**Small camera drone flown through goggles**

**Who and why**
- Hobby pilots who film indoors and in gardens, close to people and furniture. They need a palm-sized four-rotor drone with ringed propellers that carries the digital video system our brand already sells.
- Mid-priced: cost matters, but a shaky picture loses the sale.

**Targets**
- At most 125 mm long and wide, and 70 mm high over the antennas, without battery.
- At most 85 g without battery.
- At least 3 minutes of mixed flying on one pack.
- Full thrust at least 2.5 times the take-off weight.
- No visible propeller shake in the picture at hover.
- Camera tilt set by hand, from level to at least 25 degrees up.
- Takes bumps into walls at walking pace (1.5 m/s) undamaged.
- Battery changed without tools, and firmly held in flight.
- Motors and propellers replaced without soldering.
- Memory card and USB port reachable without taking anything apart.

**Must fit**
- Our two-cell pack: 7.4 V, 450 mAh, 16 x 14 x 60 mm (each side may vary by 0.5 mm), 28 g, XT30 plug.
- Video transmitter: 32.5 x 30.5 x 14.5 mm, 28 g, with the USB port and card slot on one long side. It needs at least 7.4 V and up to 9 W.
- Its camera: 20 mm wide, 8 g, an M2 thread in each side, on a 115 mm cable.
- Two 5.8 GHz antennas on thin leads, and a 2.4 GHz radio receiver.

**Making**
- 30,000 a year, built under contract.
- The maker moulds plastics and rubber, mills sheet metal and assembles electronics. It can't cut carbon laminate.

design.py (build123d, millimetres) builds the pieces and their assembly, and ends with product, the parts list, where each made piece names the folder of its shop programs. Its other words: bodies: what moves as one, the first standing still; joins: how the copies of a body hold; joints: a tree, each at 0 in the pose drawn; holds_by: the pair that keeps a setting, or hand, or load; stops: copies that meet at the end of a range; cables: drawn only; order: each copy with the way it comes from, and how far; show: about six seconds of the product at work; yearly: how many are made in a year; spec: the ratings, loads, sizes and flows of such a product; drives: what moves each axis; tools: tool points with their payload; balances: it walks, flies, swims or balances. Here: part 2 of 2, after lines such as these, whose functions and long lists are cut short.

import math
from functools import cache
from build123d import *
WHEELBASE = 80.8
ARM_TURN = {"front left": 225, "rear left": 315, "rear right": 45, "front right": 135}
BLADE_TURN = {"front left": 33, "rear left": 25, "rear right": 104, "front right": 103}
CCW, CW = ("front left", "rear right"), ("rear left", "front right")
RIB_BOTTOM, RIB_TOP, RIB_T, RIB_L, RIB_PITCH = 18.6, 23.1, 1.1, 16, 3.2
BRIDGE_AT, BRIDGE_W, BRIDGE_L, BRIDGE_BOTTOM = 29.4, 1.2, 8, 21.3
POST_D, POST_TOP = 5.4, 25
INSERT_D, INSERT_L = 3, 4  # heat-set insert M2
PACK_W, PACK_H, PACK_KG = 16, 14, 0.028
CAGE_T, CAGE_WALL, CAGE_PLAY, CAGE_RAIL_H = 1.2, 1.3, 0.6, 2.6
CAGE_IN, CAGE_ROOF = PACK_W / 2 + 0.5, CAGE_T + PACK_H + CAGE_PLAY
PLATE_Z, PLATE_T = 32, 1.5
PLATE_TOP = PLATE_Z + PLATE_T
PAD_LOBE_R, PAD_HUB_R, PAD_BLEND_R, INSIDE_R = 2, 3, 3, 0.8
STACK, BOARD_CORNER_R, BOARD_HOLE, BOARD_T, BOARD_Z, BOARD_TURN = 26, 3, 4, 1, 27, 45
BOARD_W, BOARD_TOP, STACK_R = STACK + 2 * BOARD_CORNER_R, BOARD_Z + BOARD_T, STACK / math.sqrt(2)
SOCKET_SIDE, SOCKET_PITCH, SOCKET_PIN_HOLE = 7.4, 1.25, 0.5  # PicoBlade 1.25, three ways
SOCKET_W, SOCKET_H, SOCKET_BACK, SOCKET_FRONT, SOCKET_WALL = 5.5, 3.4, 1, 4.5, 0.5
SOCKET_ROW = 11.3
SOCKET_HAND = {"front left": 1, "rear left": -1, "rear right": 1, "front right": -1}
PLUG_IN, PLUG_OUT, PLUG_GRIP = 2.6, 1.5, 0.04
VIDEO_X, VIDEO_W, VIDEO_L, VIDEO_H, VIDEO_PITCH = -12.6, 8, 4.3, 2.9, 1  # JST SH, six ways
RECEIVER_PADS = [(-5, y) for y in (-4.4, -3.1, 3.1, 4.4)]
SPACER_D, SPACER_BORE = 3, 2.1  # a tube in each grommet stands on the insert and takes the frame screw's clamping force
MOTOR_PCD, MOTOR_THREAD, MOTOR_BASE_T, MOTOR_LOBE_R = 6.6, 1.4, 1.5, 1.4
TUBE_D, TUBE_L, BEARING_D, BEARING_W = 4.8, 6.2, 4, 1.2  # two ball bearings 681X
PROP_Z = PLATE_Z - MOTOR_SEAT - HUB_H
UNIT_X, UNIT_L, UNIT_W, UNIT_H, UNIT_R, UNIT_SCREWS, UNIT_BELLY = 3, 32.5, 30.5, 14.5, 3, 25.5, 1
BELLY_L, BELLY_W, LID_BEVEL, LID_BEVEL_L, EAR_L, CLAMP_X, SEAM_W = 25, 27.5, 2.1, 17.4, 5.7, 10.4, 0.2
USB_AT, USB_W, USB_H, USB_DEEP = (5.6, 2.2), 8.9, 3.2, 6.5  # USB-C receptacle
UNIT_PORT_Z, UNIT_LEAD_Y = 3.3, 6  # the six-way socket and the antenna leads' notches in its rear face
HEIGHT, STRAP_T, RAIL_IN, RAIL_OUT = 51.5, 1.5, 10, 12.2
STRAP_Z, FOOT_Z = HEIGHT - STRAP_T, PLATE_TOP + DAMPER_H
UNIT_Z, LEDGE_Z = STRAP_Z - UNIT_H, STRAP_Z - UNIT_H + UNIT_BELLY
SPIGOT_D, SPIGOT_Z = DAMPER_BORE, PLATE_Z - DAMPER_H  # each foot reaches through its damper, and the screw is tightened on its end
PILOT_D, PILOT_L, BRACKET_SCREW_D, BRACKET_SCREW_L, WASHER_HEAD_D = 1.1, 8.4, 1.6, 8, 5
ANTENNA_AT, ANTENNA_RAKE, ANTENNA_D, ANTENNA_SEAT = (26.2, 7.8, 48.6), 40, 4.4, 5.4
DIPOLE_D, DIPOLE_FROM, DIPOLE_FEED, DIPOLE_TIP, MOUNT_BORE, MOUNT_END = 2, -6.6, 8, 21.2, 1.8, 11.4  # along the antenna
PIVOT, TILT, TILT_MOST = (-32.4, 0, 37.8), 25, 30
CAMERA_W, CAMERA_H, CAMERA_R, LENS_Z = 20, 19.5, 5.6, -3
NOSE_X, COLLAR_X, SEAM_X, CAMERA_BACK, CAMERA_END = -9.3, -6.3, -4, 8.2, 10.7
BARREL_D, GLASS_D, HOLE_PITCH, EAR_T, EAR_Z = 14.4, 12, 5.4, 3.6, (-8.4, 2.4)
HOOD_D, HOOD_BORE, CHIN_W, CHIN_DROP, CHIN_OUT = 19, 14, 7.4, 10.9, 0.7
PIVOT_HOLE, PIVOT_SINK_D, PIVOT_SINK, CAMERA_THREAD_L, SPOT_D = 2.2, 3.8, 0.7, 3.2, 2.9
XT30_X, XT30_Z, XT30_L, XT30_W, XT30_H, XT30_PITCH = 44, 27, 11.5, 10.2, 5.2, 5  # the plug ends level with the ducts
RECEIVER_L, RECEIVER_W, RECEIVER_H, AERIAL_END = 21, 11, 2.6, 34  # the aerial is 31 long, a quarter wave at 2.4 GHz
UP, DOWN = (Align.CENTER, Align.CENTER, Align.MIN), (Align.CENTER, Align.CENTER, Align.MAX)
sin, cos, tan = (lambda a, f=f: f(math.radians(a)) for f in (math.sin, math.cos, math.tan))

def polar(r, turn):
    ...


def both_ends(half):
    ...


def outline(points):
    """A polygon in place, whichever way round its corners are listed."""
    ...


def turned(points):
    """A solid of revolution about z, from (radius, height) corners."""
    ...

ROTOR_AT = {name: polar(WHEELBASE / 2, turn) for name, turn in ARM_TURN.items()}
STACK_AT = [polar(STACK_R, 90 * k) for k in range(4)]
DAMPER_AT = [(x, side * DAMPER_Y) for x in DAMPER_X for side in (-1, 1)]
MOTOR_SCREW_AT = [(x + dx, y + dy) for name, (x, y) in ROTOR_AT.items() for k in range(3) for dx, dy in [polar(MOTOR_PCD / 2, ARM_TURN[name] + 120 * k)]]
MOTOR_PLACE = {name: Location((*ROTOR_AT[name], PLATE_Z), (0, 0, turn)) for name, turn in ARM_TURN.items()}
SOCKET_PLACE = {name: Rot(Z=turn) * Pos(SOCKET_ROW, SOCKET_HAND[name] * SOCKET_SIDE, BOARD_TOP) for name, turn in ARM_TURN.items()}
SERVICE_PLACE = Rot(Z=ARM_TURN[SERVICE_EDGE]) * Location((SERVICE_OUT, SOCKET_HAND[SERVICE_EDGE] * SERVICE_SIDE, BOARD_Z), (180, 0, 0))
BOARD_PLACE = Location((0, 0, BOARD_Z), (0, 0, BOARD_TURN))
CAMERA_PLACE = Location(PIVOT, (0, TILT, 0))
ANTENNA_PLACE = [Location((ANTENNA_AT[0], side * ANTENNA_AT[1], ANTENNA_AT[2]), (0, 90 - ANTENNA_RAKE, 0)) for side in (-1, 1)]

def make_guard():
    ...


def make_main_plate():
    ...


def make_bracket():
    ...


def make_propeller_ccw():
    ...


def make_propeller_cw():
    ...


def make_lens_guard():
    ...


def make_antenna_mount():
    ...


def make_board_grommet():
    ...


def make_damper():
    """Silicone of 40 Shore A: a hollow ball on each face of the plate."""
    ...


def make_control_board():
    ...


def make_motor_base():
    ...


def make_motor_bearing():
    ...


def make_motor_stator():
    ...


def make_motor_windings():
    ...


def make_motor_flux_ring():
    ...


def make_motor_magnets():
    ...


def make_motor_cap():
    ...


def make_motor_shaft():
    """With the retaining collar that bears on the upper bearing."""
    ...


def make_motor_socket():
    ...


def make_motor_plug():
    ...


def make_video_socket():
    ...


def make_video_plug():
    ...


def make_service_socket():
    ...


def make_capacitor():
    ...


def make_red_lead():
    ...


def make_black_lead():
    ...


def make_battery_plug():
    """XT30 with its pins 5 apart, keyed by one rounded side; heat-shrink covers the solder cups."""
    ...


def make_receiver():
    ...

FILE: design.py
# Bought: the video unit
def make_transmitter():
    ear = UNIT_H - 0.9
    with BuildPart() as unit:
        with BuildSketch(Plane.XY.offset(UNIT_BELLY)):
            RectangleRounded(UNIT_L, UNIT_W, UNIT_R)
        extrude(amount=UNIT_H - UNIT_BELLY)
        with BuildSketch(Plane.XY.offset(ear)):
            with GridLocations(UNIT_L, UNIT_W, 2, 2):
                RectangleRounded(2 * EAR_L, 2 * EAR_L, 2.5)
        extrude(amount=1, mode=Mode.SUBTRACT)
        for side in (-1, 1):  # bevels along the lid, which run out toward the ears
            for x, bevel in both_ends([(-UNIT_L / 2 + EAR_L - 1, 0.9), (-LID_BEVEL_L / 2, LID_BEVEL)]):
                with BuildSketch(Plane.YZ.offset(x)):
                    add(outline([(side * UNIT_W / 2, UNIT_H - bevel), (side * UNIT_W / 2, UNIT_H), (side * (UNIT_W / 2 - bevel), UNIT_H)]))
            loft(ruled=True, mode=Mode.SUBTRACT)
        Box(BELLY_L, BELLY_W, UNIT_BELLY, align=UP)
        with Locations((CLAMP_X, 0, UNIT_H)):  # the seams of the antenna clamp: across the lid, and round its ears
            Box(0.3, UNIT_W - 9, 0.8, mode=Mode.SUBTRACT)
        with BuildSketch(Plane.XY.offset(ear - 0.7)):
            Rectangle(UNIT_L, UNIT_W)
            RectangleRounded(UNIT_L - 0.5, UNIT_W - 0.5, UNIT_R - 0.25, mode=Mode.SUBTRACT)
            split(bisect_by=Plane.YZ.offset(CLAMP_X))
        extrude(amount=SEAM_W, mode=Mode.SUBTRACT)
        with Locations((UNIT_L / 2, 0, UNIT_H)), GridLocations(0, 2 * UNIT_LEAD_Y, 1, 2):
            Box(1.6, 2, 3, mode=Mode.SUBTRACT)
        with BuildSketch(Plane.XZ.offset(UNIT_W / 2 - 1.2), Plane.XZ.offset(-UNIT_W / 2)):  # vents
            for x, z, count in ((-8.6, 9.8, 8), (-9.4, 4.2, 4)):
                with Locations(*[(x + 2.43 * k, z) for k in range(count)]):
                    add(outline([(-1.3, 0.7), (-0.1, 0.7), (1.3, -0.7), (0.1, -0.7)]))
            with Locations((-11.5, 10)):
                Rectangle(0.3, 5)
            with Locations((12, 8.1)):
                Rectangle(SEAM_W, 7.8)
        extrude(amount=1.2, mode=Mode.SUBTRACT)
        with BuildSketch(Plane.XZ.offset(UNIT_W / 2)):
            with Locations(USB_AT):
                SlotOverall(USB_W + 1, USB_H + 0.8)
        extrude(amount=-8)
        with BuildSketch(Plane.XZ.offset(UNIT_W / 2)):
            with Locations(USB_AT):
                SlotOverall(USB_W, USB_H)
            with Locations((1.4, 7)):  # microSD
                Rectangle(12, 0.9)
        extrude(amount=-USB_DEEP, mode=Mode.SUBTRACT)
        with Locations((UNIT_L / 2, 0, UNIT_PORT_Z)):
            Box(2 * PLUG_IN, VIDEO_W - 2 * SOCKET_WALL, VIDEO_H - 2 * SOCKET_WALL, mode=Mode.SUBTRACT)
        with Locations((0, 0, ear)), GridLocations(UNIT_SCREWS, UNIT_SCREWS, 2, 2):
            add(cross_head(2.9, 0.6))
    return unit.part


def make_transmitter_port():
    with BuildPart() as port:
        with BuildSketch(Plane.XZ.offset(UNIT_W / 2)):
            with Locations(USB_AT):
                SlotOverall(USB_W, USB_H)
        extrude(amount=-USB_DEEP)
        with BuildSketch(Plane.XZ.offset(UNIT_W / 2)):
            with Locations(USB_AT):
                SlotOverall(USB_W - 0.6, USB_H - 0.6)
                Rectangle(6.7, 0.7, mode=Mode.SUBTRACT)
        extrude(amount=0.3 - USB_DEEP, mode=Mode.SUBTRACT)
    return port.part


def camera_section(less=0.0, narrower=0.0):
    return Pos(0, LENS_Z) * RectangleRounded(CAMERA_W - narrower, CAMERA_H - less, CAMERA_R - less / 2, mode=Mode.PRIVATE)


def camera_ears(play):
    bottom, top = EAR_Z[0] - play, EAR_Z[1] + play
    with BuildPart() as ears:
        with BuildSketch(Plane.XZ.offset(CAMERA_W / 2 - EAR_T), Plane.XZ.offset(-CAMERA_W / 2)):
            add(outline([(SEAM_X, bottom), (2.4 + play, bottom), (3.4 + play, bottom + 1.2), (3.4 + play, LENS_Z - 1.2), (4.6 + play, LENS_Z), (4.6 + play, top), (SEAM_X, top)]))
        extrude(amount=EAR_T)
    return ears.part


def make_camera_front():
    """The front shell, with the lens barrel and the tapped ears."""
    with BuildPart() as ears:
        with BuildSketch(Plane.YZ.offset(SEAM_X)):
            add(camera_section())
        extrude(amount=CAMERA_BACK - SEAM_X)
        add(camera_ears(0), mode=Mode.INTERSECT)
    with BuildPart() as front:
        for x, w, h, r in ((COLLAR_X, HOOD_D, HOOD_D - 0.2, HOOD_D / 2 - 0.6), (SEAM_X - 1, CAMERA_W - 0.1, CAMERA_H - 0.1, CAMERA_R + 0.6), (SEAM_X, CAMERA_W, CAMERA_H, CAMERA_R)):
            with BuildSketch(Plane.YZ.offset(x)):
                with Locations((0, LENS_Z)):
                    RectangleRounded(w, h, r)
        loft(ruled=True)
        add(ears.part)
        with Locations(Location((0, 0, LENS_Z), (0, 90, 0))):
            add(turned([(0, NOSE_X + 2.6), (GLASS_D / 2 - 2, NOSE_X + 2.6), (GLASS_D / 2 - 0.4, NOSE_X + 0.8), (GLASS_D / 2, NOSE_X + 0.8), (GLASS_D / 2, NOSE_X + 0.1), (BARREL_D / 2 - 0.5, NOSE_X + 0.1),
                        (BARREL_D / 2, NOSE_X + 0.6), (BARREL_D / 2, COLLAR_X), (0, COLLAR_X)]))
        with BuildSketch(Plane.XZ.offset(CAMERA_W / 2 - CAMERA_THREAD_L), Plane.XZ.offset(-CAMERA_W / 2)):
            with Locations((0, 0), (0, -HOLE_PITCH)):
                Circle(1)
        extrude(amount=CAMERA_THREAD_L, mode=Mode.SUBTRACT)
        with BuildSketch(Plane.XZ.offset(CAMERA_W / 2 - 0.25), Plane.XZ.offset(-CAMERA_W / 2)):  # a spot face round the spare holes
            with Locations((0, -HOLE_PITCH)):
                Circle(SPOT_D / 2)
        extrude(amount=0.25, mode=Mode.SUBTRACT)
        with BuildSketch(Plane.YZ.offset(NOSE_X)):  # the seam of the filter's ring
            with Locations((0, LENS_Z)):
                Circle(GLASS_D / 2 + 0.55)
                Circle(GLASS_D / 2 + 0.4, mode=Mode.SUBTRACT)
        extrude(amount=0.4, mode=Mode.SUBTRACT)
    return front.part


def make_camera():
    with BuildPart() as camera:
        for x, less in ((SEAM_X, 0.2), (CAMERA_BACK - 3.4, 0.2), (CAMERA_BACK, 4)):
            with BuildSketch(Plane.YZ.offset(x)):
                add(camera_section(less, 0.3))
        loft(ruled=True)
        with Locations((CAMERA_BACK, 0, LENS_Z + 1)):  # the cover over the cable's plug
            Box(CAMERA_END - CAMERA_BACK, 10, 9, align=(Align.MIN, Align.CENTER, Align.CENTER))
        chamfer(camera.faces().sort_by(Axis.X)[-1].edges(), 1)
        add(camera_ears(0.15), mode=Mode.SUBTRACT)
    return camera.part


def make_camera_lens():
    with BuildPart() as lens:
        with BuildSketch(Plane.XZ):
            with BuildLine():
                RadiusArc((2.6, 0.9), (0, 1.6), -4)
                Polyline((0, 1.6), (0, 0), (GLASS_D / 2 - 2, 0), (GLASS_D / 2 - 0.4, 1.8), (GLASS_D / 2 - 0.6, 1.8), (2.6, 0.9))
            make_face()
        revolve(axis=Axis.Z)
    return lens.part


def make_filter_glass():
    with BuildPart() as glass:
        Cylinder(GLASS_D / 2, 0.5, align=UP)
    return glass.part


def make_antenna_sleeve():
    return turned([(0, DIPOLE_FROM), (DIPOLE_D / 2, DIPOLE_FROM), (DIPOLE_D / 2, DIPOLE_FEED), (0, DIPOLE_FEED)])


def make_antenna_tip():
    return turned([(0, DIPOLE_FEED), (0.3, DIPOLE_FEED), (0.3, DIPOLE_TIP), (0, DIPOLE_TIP)])


# Bought: fasteners
def cross_head(d, height):
    with BuildPart() as head:
        Cylinder(d / 2, height, align=UP)
        fillet(head.edges().group_by(Axis.Z)[-1], 0.4 * height)
        with Locations((0, 0, height)), PolarLocations(0, 2, angular_range=180):
            Box(0.6 * d, 0.16 * d, 0.7 * height, align=DOWN, mode=Mode.SUBTRACT)
    return head.part


def button_screw(length):
    """M2, button head with a 1.3 hexagon socket."""
    with BuildPart() as screw:
        with BuildSketch(Plane.XZ):
            with BuildLine():
                RadiusArc((1.75, 0.3), (0.95, 1.2), -1.6)
                Polyline((0.95, 1.2), (0, 1.2), (0, -length), (0.75, -length), (1, 0.25 - length), (1, 0), (1.75, 0), (1.75, 0.3))
            make_face()
        revolve(axis=Axis.Z)
        with BuildSketch(Plane.XY.offset(1.2)):
            RegularPolygon(0.65, 6, major_radius=False)
        extrude(amount=-0.9, mode=Mode.SUBTRACT)
    return screw.part


def make_frame_screw():
    return button_screw(12)


def make_camera_screw():
    return button_screw(4)


def make_motor_screw():
    with BuildPart() as screw:
        add(cross_head(2.5, 0.7))
        Cylinder(MOTOR_THREAD / 2, 3, align=DOWN)
        chamfer(screw.edges().group_by(Axis.Z)[0], 0.2)
    return screw.part


def make_bracket_screw():
    """Its washer head is wider than the plate's hole."""
    r, washer = BRACKET_SCREW_D / 2, 0.4
    with BuildPart() as screw:
        add(turned([(0, washer), (WASHER_HEAD_D / 2, washer), (WASHER_HEAD_D / 2, 0), (r, 0), (r, 0.8 - BRACKET_SCREW_L), (PILOT_D / 2 - 0.1, -BRACKET_SCREW_L), (0, -BRACKET_SCREW_L)]))
        with Locations((0, 0, washer)):
            add(cross_head(3, 1))
    return screw.part


def make_spacer():
    return turned([(SPACER_BORE / 2, 0), (SPACER_D / 2, 0), (SPACER_D / 2, PLATE_Z - POST_TOP), (SPACER_BORE / 2, PLATE_Z - POST_TOP)])


def make_insert():
    return turned([(1, 0), (INSERT_D / 2, 0), (INSERT_D / 2, -INSERT_L), (1, -INSERT_L)])


if __name__ == "__main__":
    base, bearing, stator, windings = make_motor_base(), make_motor_bearing(), make_motor_stator(), make_motor_windings()
    flux_ring, magnets, cap, shaft = make_motor_flux_ring(), make_motor_magnets(), make_motor_cap(), make_motor_shaft()
    ccw, cw, grommet, damper = make_propeller_ccw(), make_propeller_cw(), make_board_grommet(), make_damper()
    socket, plug, video_plug = make_motor_socket(), make_motor_plug(), make_video_plug()
    mount, sleeve, tip, insert, spacer = make_antenna_mount(), make_antenna_sleeve(), make_antenna_tip(), make_insert(), make_spacer()
    motor_screw, frame_screw, bracket_screw, camera_screw = make_motor_screw(), make_frame_screw(), make_bracket_screw(), make_camera_screw()
    motors = MOTOR_PLACE.values()
    assembly = Compound(children=[
        Location((0, 0, 0)) * make_guard(),  # Guard-1
        *[Location((x, y, POST_TOP)) * insert for x, y in STACK_AT],  # Insert
        Location((0, 0, CAGE_ROOF + CAGE_T)) * make_receiver(),  # Receiver-1
        BOARD_PLACE * make_control_board(),  # Control board-1
        *[Location((x, y, POST_TOP)) * grommet for x, y in STACK_AT],  # Board grommet
        *[Location((x, y, POST_TOP)) * spacer for x, y in STACK_AT],  # Spacer
        *[place * socket for place in SOCKET_PLACE.values()],  # Motor socket
        *[place * Pos(SOCKET_FRONT, 0, SOCKET_H / 2) * plug for place in SOCKET_PLACE.values()],  # Motor plug
        Location((VIDEO_X, 0, BOARD_TOP)) * make_video_socket(),  # Video socket-1
        Location((VIDEO_X + VIDEO_L / 2, 0, BOARD_TOP + VIDEO_H / 2)) * video_plug,  # Video plug-1
        Location((UNIT_X + UNIT_L / 2, 0, UNIT_Z + UNIT_PORT_Z)) * video_plug,  # Video plug-2
        SERVICE_PLACE * make_service_socket(),  # Service socket-1
        Location((0, 0, 0)) * make_capacitor(),  # Capacitor-1
        Location((0, 0, 0)) * make_red_lead(),  # Red lead-1
        Location((0, 0, 0)) * make_black_lead(),  # Black lead-1
        Location((XT30_X, 0, XT30_Z)) * make_battery_plug(),  # Battery plug-1
        Location((0, 0, PLATE_Z)) * make_main_plate(),  # Main plate-1
        *[Location((x, y, PLATE_TOP)) * frame_screw for x, y in STACK_AT],  # Frame screw
        *[place * base for place in motors],  # Motor base
        *[place * Pos(Z=z) * bearing for place in motors for z in (-BEARING_W, -TUBE_L)],  # Motor bearing
        *[place * stator for place in motors],  # Motor stator
        *[place * windings for place in motors],  # Motor windings
        *[place * flux_ring for place in motors],  # Motor flux ring
        *[place * magnets for place in motors],  # Motor magnets
        *[place * cap for place in motors],  # Motor cap
        *[place * shaft for place in motors],  # Motor shaft
        *[Location((x, y, PLATE_TOP)) * motor_screw for x, y in MOTOR_SCREW_AT],  # Motor screw
        *[Location((*ROTOR_AT[name], PROP_Z), (0, 0, BLADE_TURN[name])) * ccw for name in CCW],  # Propeller CCW
        *[Location((*ROTOR_AT[name], PROP_Z), (0, 0, BLADE_TURN[name])) * cw for name in CW],  # Propeller CW
        *[Location((x, y, PLATE_Z)) * damper for x, y in DAMPER_AT],  # Damper
        Location((0, 0, 0)) * make_bracket(),  # Bracket-1
        *[Location((x, y, SPIGOT_Z), (180, 0, 0)) * bracket_screw for x, y in DAMPER_AT],  # Bracket screw
        Location((UNIT_X, 0, UNIT_Z)) * make_transmitter(),  # Transmitter-1
        Location((UNIT_X, 0, UNIT_Z)) * make_transmitter_port(),  # Transmitter port-1
        *[place * mount for place in ANTENNA_PLACE],  # Antenna mount
        *[place * sleeve for place in ANTENNA_PLACE],  # Antenna sleeve
        *[place * tip for place in ANTENNA_PLACE],  # Antenna tip
        CAMERA_PLACE * make_camera(),  # Camera-1
        CAMERA_PLACE * make_camera_front(),  # Camera front-1
        CAMERA_PLACE * Location((NOSE_X + 2.6, 0, LENS_Z), (0, -90, 0)) * make_camera_lens(),  # Camera lens-1
        CAMERA_PLACE * Location((NOSE_X + 0.8, 0, LENS_Z), (0, -90, 0)) * make_filter_glass(),  # Filter glass-1
        CAMERA_PLACE * make_lens_guard(),  # Lens guard-1
        *[CAMERA_PLACE * Location((0, side * (RAIL_OUT - PIVOT_SINK), 0), (-side * 90, 0, 0)) * camera_screw for side in (-1, 1)],  # Camera screw
    ])

MOTOR = "brushless outrunner motor 1102, 14000 KV, 2S, shaft 1.5"
CAMERA, TRANSMITTER = "FPV camera 4K, 1/1.7 inch, 155 degrees, with UV filter", "digital video transmitter 5.8 GHz, 7.4 to 26.4 V"
ANTENNA, PIGTAIL = "5.8 GHz sleeve dipole antenna with U.FL lead", "XT30 battery pigtail, 18 AWG, 30 A peak"
ROTATING = ("Motor flux ring", "Motor magnets", "Motor cap", "Motor shaft")
PROPELLER = {"front left": "Propeller CCW-1", "rear left": "Propeller CW-1", "rear right": "Propeller CCW-2", "front right": "Propeller CW-2"}
NUMBER = {name: k + 1 for k, name in enumerate(ARM_TURN)}


def copies(name, count):
    return [f"{name}-{k + 1}" for k in range(count)]


def thread(male, d, pitch, start, end):
    return {"male": male, "d": d, "pitch": pitch, "from": list(start), "to": list(end)}


def motor_parts(k):
    return [f"{part}-{k}" for part in ("Motor base", "Motor stator", "Motor windings", *ROTATING)] + [f"Motor bearing-{2 * k - 1}", f"Motor bearing-{2 * k}"]


def point(at, way, body="frame", place=Location()):
    """A cable's point and its direction there, given in the axes of place."""
    start = (place * Pos(*at)).position
    return [body, list(start), list(((place * Pos(*at) * Pos(*way)).position - start).normalized())]


def motor_wire(name, k):
    """From the plug in a loop to the arm, and under it to the motor's base."""
    hand, place, z, under = SOCKET_HAND[name], Rot(Z=ARM_TURN[name]), BOARD_TOP + SOCKET_H / 2, PLATE_Z - 0.6
    start, side, lane, out = SOCKET_ROW + SOCKET_FRONT + PLUG_OUT, SOCKET_SIDE + k * SOCKET_PITCH, 0.7 + 0.9 * k, 21.3 + 0.8 * k
    way = [((start, side, z), (1, 0, 0)), ((out, (side + lane) / 2, z + 0.5), (0.15, -1, 0.25)), ((out + 3.6, lane, under), (1, 0, 0)), ((WHEELBASE / 2 - PAD_HUB_R, lane - 0.7, under), (1, 0, 0))]
    return {"d": 0.8, "finish": "black rubber", "through": [point((x, hand * y, h), (u, hand * v, w), place=place) for (x, y, h), (u, v, w) in way]}


def laid(d, finish, corners):
    """A wire along straight runs, bent at three diameters' radius."""
    corners = [Vector(corner) for corner in corners]
    ways = [(b - a).normalized() for a, b in zip(corners, corners[1:])]
    through = [point(corners[0], ways[0])]
    for corner, before, after in zip(corners[1:], ways, ways[1:]):
        lead = 3 * d * tan(before.get_angle(after) / 2)
        through += [point(corner - before * lead, before), point(corner + after * lead, after)]
    return {"d": d, "finish": finish, "through": [*through, point(corners[-1], ways[-1])]}


def video_wire(k, colour):
    """Up through the plate and back over it, three wires each side of the frame screw, then in a loop to the transmitter's rear, where a finger reaches the plug."""
    start, end, low, flat, high = VIDEO_X + VIDEO_L / 2 + 1, UNIT_X + UNIT_L / 2 + 1, BOARD_TOP + VIDEO_H / 2, PLATE_TOP + 0.8, UNIT_Z + UNIT_PORT_Z
    y = (k - 2.5) * VIDEO_PITCH
    aside, loop = y + math.copysign(2.3, y), end + 7
    return laid(0.6, f"{colour} plastic", [(start, y, low), (start + 2, y, low), (start + 2, y, flat), (STACK_R - 9, y, flat), (STACK_R - 3, aside, flat), (STACK_R + 3, aside, flat),
                                           (loop, y, flat), (loop, y, high), (end, y, high)])


def receiver_wire(x, y, colour):
    """A loop beside the capacitor, so that the board lifts 20 with the receiver in place."""
    end, z = RECEIVER_L / 2, RECEIVER_TOP - RECEIVER_H / 2
    return laid(0.7, f"{colour} plastic", [(end, y, z), (end + 2.3, y, z), (end + 2.3, y, z + 4.4), (x, y, z + 4.4), (x, y, BOARD_Z)])


def receiver_aerial():
    """Out to the right, away from the pack and its leads: woven under the ribs and over the bridge, which keeps it out of the ducts."""
    under, over = RIB_BOTTOM - 0.4, RIB_TOP + 0.4
    return laid(0.7, "black plastic", [(0, y, z) for y, z in ((RECEIVER_W / 2, under), (23, under), (BRIDGE_AT - 2, over), (AERIAL_END, over))])


def camera_cable():
    """115 long: what is spare lies in just over two turns under the front bar."""
    r, z, x, lead = 6.3, 42.5, -21.4, 2.3
    turns = [point((x + lead * a / 360, -r * sin(a), z - r * cos(a)), (lead / (2 * math.pi * r), -cos(a), sin(a))) for a in range(180, 990, 45)]
    return {"d": 2, "finish": "black fabric", "through": [point((CAMERA_END - 1.2, -2, LENS_Z + 5.5), (0, -0.8, 0.6), "camera", CAMERA_PLACE), *turns, point((UNIT_X - UNIT_L / 2, 3.4, 37.6), (0.55, -0.7, -0.4))]}


def antenna_lead(side):
    """30 long, so that the sleeve goes into its mount with the transmitter hanging below: down from the sleeve, and in a loop up to its notch."""
    (x, _, z), y, back = (ANTENNA_PLACE[1] * Pos(Z=DIPOLE_FROM)).position, ANTENNA_AT[1], UNIT_X + UNIT_L / 2
    drop, low, high = (x - back - 0.9) * tan(ANTENNA_RAKE), FOOT_Z + 0.9, STRAP_Z - 0.8
    way = [(x, y, z), (back + 0.9, y, z - drop), (back + 0.9, y, low), (back + 6.4, y - 2, low), (back + 2, 2.4, high), (back - 1.4, UNIT_LEAD_Y + 1, high)]
    return laid(0.8, "black plastic", [(x, side * y, z) for x, y, z in way])


RECEIVER_TOP = CAGE_ROOF + CAGE_T + RECEIVER_H

product = {
    "name": "Ducted 2S pusher camera quadcopter",
    "yearly": 30000,
    "pieces": {
        "Guard": {"folder": "guard", "material": "PA6", "finish": "black plastic"},  # PA12 in the product
        "Main plate": {"folder": "main_plate", "material": "aluminium 7075-T6", "finish": "black anodised"},
        "Bracket": {"folder": "bracket", "material": "PP", "finish": "#2b2c2e plastic"},
        "Lens guard": {"folder": "lens_guard", "material": "TPU", "finish": "#333437 plastic"},
        "Damper": {"folder": "damper", "material": "silicone", "finish": "black rubber"},
        "Board grommet": {"folder": "board_grommet", "material": "silicone", "finish": "black rubber"},
        "Antenna mount": {"folder": "antenna_mount", "material": "silicone", "finish": "#2b2c2e rubber"},
        "Control board": {"folder": "control_board", "material": "FR4", "finish": "black plastic"},
        "Propeller CCW": {"bought": "push-on propeller 45 mm, three blades, for a 1.5 shaft, anticlockwise", "material": "PC", "finish": "black plastic", "grams": 0.4},
        "Propeller CW": {"bought": "push-on propeller 45 mm, three blades, for a 1.5 shaft, clockwise", "material": "PC", "finish": "black plastic", "grams": 0.4},
        "Motor base": {"bought": MOTOR, "material": "aluminium 7075", "finish": "black anodised", "grams": 0.22,
                       "threads": [thread(False, MOTOR_THREAD, 0.3, (*polar(MOTOR_PCD / 2, a), 0), (*polar(MOTOR_PCD / 2, a), -MOTOR_BASE_T)) for a in (0, 120, 240)]},
        "Motor bearing": {"bought": MOTOR, "material": "bearing steel 100Cr6", "finish": "steel", "grams": 0.07},
        "Motor stator": {"bought": MOTOR, "material": "electrical steel M270-35A", "finish": "#7d9444 paint", "grams": 0.58},
        "Motor windings": {"bought": MOTOR, "material": "copper", "finish": "copper", "grams": 0.54},
        "Motor flux ring": {"bought": MOTOR, "material": "steel", "finish": "black paint", "grams": 0.41},
        "Motor magnets": {"bought": MOTOR, "material": "neodymium", "finish": "nickel", "grams": 0.52},
        "Motor cap": {"bought": MOTOR, "material": "aluminium 7075", "finish": "#b0182c paint", "grams": 0.26},
        "Motor shaft": {"bought": MOTOR, "material": "stainless steel 420", "finish": "stainless steel", "grams": 0.23},
        "Motor socket": {"bought": "PicoBlade 1.25 socket, 3 ways, side entry", "material": "PA6", "finish": "#e6d9bd plastic", "grams": 0.1},
        "Motor plug": {"bought": "PicoBlade 1.25 plug, 3 ways", "material": "PA6", "finish": "white plastic", "grams": 0.06},
        "Video socket": {"bought": "JST SH 1.0 socket, 6 ways, side entry", "material": "PA6", "finish": "#e6d9bd plastic", "grams": 0.1},
        "Video plug": {"bought": "JST SH 1.0 plug, 6 ways", "material": "PA6", "finish": "white plastic", "grams": 0.06},
        "Service socket": {"bought": "JST SH 1.0 socket, 4 ways, side entry", "material": "PA6", "finish": "#e6d9bd plastic", "grams": 0.08},
        "Capacitor": {"bought": "low-ESR electrolytic capacitor 100 uF 16 V, 5 x 11", "material": "aluminium", "finish": "black plastic", "grams": 0.45},
        "Red lead": {"bought": PIGTAIL, "material": "copper", "finish": "#d8303a plastic", "grams": 0.3},
        "Black lead": {"bought": PIGTAIL, "material": "copper", "finish": "black plastic", "grams": 0.3},
        "Battery plug": {"bought": PIGTAIL, "material": "PA6", "finish": "#2b2c2e plastic", "grams": 1},
        "Receiver": {"bought": "serial radio receiver 2.4 GHz with a quarter-wave wire aerial, 5 V, in heat-shrink", "material": "FR4", "finish": "black plastic", "grams": 0.7},
        "Transmitter": {"bought": TRANSMITTER, "material": "aluminium", "finish": "#37383b paint", "grams": 27.8},
        "Transmitter port": {"bought": TRANSMITTER, "material": "stainless steel 304", "finish": "stainless steel", "grams": 0.3},
        "Camera": {"bought": CAMERA, "material": "aluminium", "finish": "#333437 paint", "grams": 5.7},
        "Camera front": {"bought": CAMERA, "material": "aluminium", "finish": "#333437 paint", "grams": 2.3,
                         "threads": [thread(False, 2, 0.4, (0, side * CAMERA_W / 2, z), (0, side * (CAMERA_W / 2 - CAMERA_THREAD_L), z)) for side in (-1, 1) for z in (0, -HOLE_PITCH)]},
        "Camera lens": {"bought": CAMERA, "material": "glass", "finish": "#1c2416 plastic", "grams": 0.15},
        "Filter glass": {"bought": CAMERA, "material": "glass", "finish": "clear", "grams": 0.15},
        "Antenna sleeve": {"bought": ANTENNA, "material": "brass", "finish": "brass", "grams": 0.25},
        "Antenna tip": {"bought": ANTENNA, "material": "copper", "finish": "silver", "grams": 0.02},
        "Spacer": {"bought": "stainless tube spacer 3 x 2.1 x 7", "material": "stainless steel 304", "finish": "stainless steel", "grams": 0.2},
        "Insert": {"bought": "INSERT M2x4"},
        "Frame screw": {"bought": "button head socket screw M2 x 12 with locking patch", "material": "steel", "finish": "blackened steel", "grams": 0.33, "threads": [thread(True, 2, 0.4, (0, 0, 0), (0, 0, -12))]},
        "Camera screw": {"bought": "button head socket screw M2 x 4 with locking patch", "material": "steel", "finish": "blackened steel", "grams": 0.15, "threads": [thread(True, 2, 0.4, (0, 0, 0), (0, 0, -4))]},
        "Motor screw": {"bought": "cross head machine screw M1.4 x 3 with locking patch", "material": "steel", "finish": "blackened steel", "grams": 0.055, "threads": [thread(True, MOTOR_THREAD, 0.3, (0, 0, 0), (0, 0, -3))]},
        "Bracket screw": {"bought": "washer head tapping screw for plastics 1.6 x 8, head 5", "material": "steel", "finish": "blackened steel", "grams": 0.2,
                          "threads": [thread(True, BRACKET_SCREW_D, -0.6, (0, 0, 0), (0, 0, -BRACKET_SCREW_L))]},
    },
    "bodies": {
        "frame": ["Guard-1"],
        **{f"{name} rotor": [*(f"{part}-{k}" for part in ROTATING), PROPELLER[name]] for name, k in NUMBER.items()},
        "camera": ["Camera-1", "Camera front-1", "Camera lens-1", "Filter glass-1", "Lens guard-1", *copies("Camera screw", 2)],
    },
    "joins": [
        *[[insert, "Guard-1", "press"] for insert in copies("Insert", 4)],  # knurled, and melted in with a hot tip
        ["Receiver-1", "Guard-1", "glue"],  # double-sided tape
        *[[part, "Control board-1", "solder"] for part in (*copies("Motor socket", 4), "Video socket-1", "Service socket-1", "Capacitor-1", "Red lead-1", "Black lead-1")],
        *[[lead, "Battery plug-1", "solder"] for lead in ("Red lead-1", "Black lead-1")],
        *[[f"Motor plug-{k}", f"Motor socket-{k}", "press"] for k in NUMBER.values()],  # these and the video plugs hold by their makers' friction locks
        ["Video plug-1", "Video socket-1", "press"], ["Video plug-2", "Transmitter-1", "press"],
        *[[PROPELLER[name], f"Motor shaft-{k}", "press"] for name, k in NUMBER.items()],
        *[[f"Antenna mount-{k}", other, "press"] for k in (1, 2) for other in ("Bracket-1", f"Antenna sleeve-{k}")],
        ["Lens guard-1", "Camera front-1", "press"],
        ["Transmitter-1", "Bracket-1", "snap"],  # the legs spread to let it in; once their feet are in the plate they can't
    ],
    "joints": [
        *[{"name": f"{name} rotor", "type": "hinge", "on": "frame", "moves": f"{name} rotor", "at": [*ROTOR_AT[name], PLATE_Z - TUBE_L / 2], "axis": [0, 0, 1]} for name in NUMBER],
        {"name": "camera tilt", "type": "hinge", "on": "frame", "moves": "camera", "at": list(PIVOT), "axis": [0, 1, 0], "range": [-TILT, TILT_MOST - TILT], "holds_by": ["Camera front-1", "Bracket-1"]},
    ],
    "stops": [{"joint": "camera tilt", "at": end, "between": ["Camera-1", "Bracket-1"]} for end in (-TILT, TILT_MOST - TILT)],
    # Direct drives of 0.68 mN m an ampere. Hover at 105 g: 23,800 rpm, 1.4 mN m, 2.4 A. Full throttle on the sagging pack: 44,000 rpm, 5 mN m, 7.6 A, 0.85 N each
    "drives": [{"joint": f"{name} rotor", "by": [f"Motor windings-{k}", f"Motor magnets-{k}"], "rated": 0.002, "peak": 0.005, "speed": 264000} for name, k in NUMBER.items()],
    "tools": [{"on": "Guard-1", "at": [0, 0, CAGE_T + PACK_H / 2], "payload_kg": PACK_KG}],
    "balances": True,

    # Rails:
    #   VBAT  6.8 to 8.4 V from the 2S pack through the XT30 plug, the red and black leads and a 0.5 milliohm shunt; 6.8 A mean, 20 A sustained, 30 A in a burst
    #   +9V   1.2 A from the board's step-up converter, since the pack sags under the transmitter's least voltage
    #   BUCK  5 V, 1 A from the board's step-down converter, and from it the speed controllers' processors' 3.3 V
    #   +5V   from BUCK or the service socket's USB, through a diode each, so that USB reaches neither bridges nor transmitter: the receiver and the 3.3 V regulator
    #   +3V3  0.5 A: processor, gyro, barometer, log memory and current amplifier
    # Loads:
    #   transmitter  +9V, 1 A, and serial port 2, by the six-way lead; the camera hangs on its braided cable, each antenna on a coaxial lead
    #   receiver     +5V and serial port 1, by four wires; it has a quarter-wave wire aerial
    # Stop: the radio's arming switch and the link-loss stop shut the bridges; the XT30 plug is the hard disconnect.
    "cables": [
        *[motor_wire(name, k) for name in NUMBER for k in (-1, 0, 1)],
        *[video_wire(k, colour) for k, colour in enumerate(("red", "black", "white", "grey", "brown", "yellow"))],
        camera_cable(), antenna_lead(-1), antenna_lead(1),
        *[receiver_wire(x, y, colour) for (x, y), colour in zip(RECEIVER_PADS, ("black", "red", "white", "yellow"))], receiver_aerial(),
    ],
    "order": [
        {"put": ["Guard-1"]},
        {"put": copies("Insert", 4), "from": [0, 0, 1], "travel": 10},
        {"put": ["Receiver-1"], "from": [0, 0, 1], "travel": 15},  # its wires are soldered to the board before that is lowered
        {"group": "board", "steps": [
            {"put": ["Control board-1"]},
            *[{"put": [socket], "from": [0, 0, 1], "travel": 8} for socket in (*copies("Motor socket", 4), "Video socket-1")],
            {"put": ["Service socket-1", "Capacitor-1"], "from": [0, 0, -1], "travel": 8},
            {"put": ["Red lead-1", "Black lead-1", "Battery plug-1"], "from": [0, 0, 1], "travel": 10},
            {"put": copies("Board grommet", 4), "from": [0, 0, 1], "travel": 10},
            {"put": copies("Spacer", 4), "from": [0, 0, 1], "travel": 10},
            *[{"put": [f"Motor plug-{k}"], "from": [*polar(1, ARM_TURN[name]), 0], "travel": 6} for name, k in NUMBER.items()],  # they come on the motors' wires, and go in once the plate is on
            {"put": ["Video plug-1"], "from": [1, 0, 0], "travel": PLUG_IN + 0.1},  # the lead's other plug is passed through the plate's front window
        ]},
        {"put": ["@board"], "from": [0, 0, 1], "travel": 20},
        {"group": "plate", "steps": [
            {"put": ["Main plate-1"]},
            {"put": copies("Damper", 4), "from": [0, 0, 1], "travel": 8},
            *[{"put": motor_parts(k), "from": [0, 0, -1], "travel": 10} for k in NUMBER.values()],
            {"put": copies("Motor screw", 12), "from": [0, 0, 1], "travel": 8},
        ]},
        {"put": ["@plate"], "from": [0, 0, 1], "travel": 25},
        {"put": copies("Frame screw", 4), "from": [0, 0, 1], "travel": 15},
        {"group": "head", "steps": [
            {"put": ["Bracket-1"]},
            {"put": copies("Antenna mount", 2), "from": [cos(ANTENNA_RAKE), 0, sin(ANTENNA_RAKE)], "travel": 10},
            # antennas and camera are already on the transmitter, which hangs below the bracket by their leads
            *[{"put": [f"Antenna sleeve-{k}", f"Antenna tip-{k}"], "from": [-cos(ANTENNA_RAKE), 0, -sin(ANTENNA_RAKE)], "travel": 28} for k in (1, 2)],
            {"put": ["Transmitter-1", "Transmitter port-1"], "from": [0, 0, -1], "travel": 22},
            {"group": "camera", "steps": [
                {"put": ["Camera-1", "Camera front-1", "Camera lens-1", "Filter glass-1"]},
                {"put": ["Lens guard-1"], "from": [-cos(TILT), 0, sin(TILT)], "travel": 20},
            ]},
            {"put": ["@camera"], "from": [-cos(TILT), 0, sin(TILT)], "travel": 25},
            *[{"put": [f"Camera screw-{k}"], "from": [0, side, 0], "travel": 8} for k, side in ((1, -1), (2, 1))],
        ]},
        {"put": ["@head"], "from": [0, 0, 1], "travel": 25},
        {"put": copies("Bracket screw", 4), "from": [0, 0, -1], "travel": 12},
        {"put": ["Video plug-2"], "from": [1, 0, 0], "travel": 4},
        {"put": list(PROPELLER.values()), "from": [0, 0, -1], "travel": 12},
    ],
    "show": [
        {"move": {"camera tilt": -TILT}, "seconds": 0.8},
        {"move": {"camera tilt": 0}, "seconds": 0.8},
        *[{"move": {**{f"{name} rotor": ccw for name in CCW}, **{f"{name} rotor": -cw for name in CW}}, "seconds": seconds, "steady": True}
          for ccw, cw, seconds in ((360, 360, 1), (2160, 2160, 2), (3960, 3240, 1.5))],
    ],
    "spec": {"size": [None, 111.3, None], "grams": 71.2, "volts": 7.4, "watts": 50,
             "loads": [{"on": f"Motor base-{k}", "newtons": 0.85, "way": [0, 0, 1], "at": [*ROTOR_AT[name], PLATE_Z]} for name, k in NUMBER.items()]},  # full thrust
}
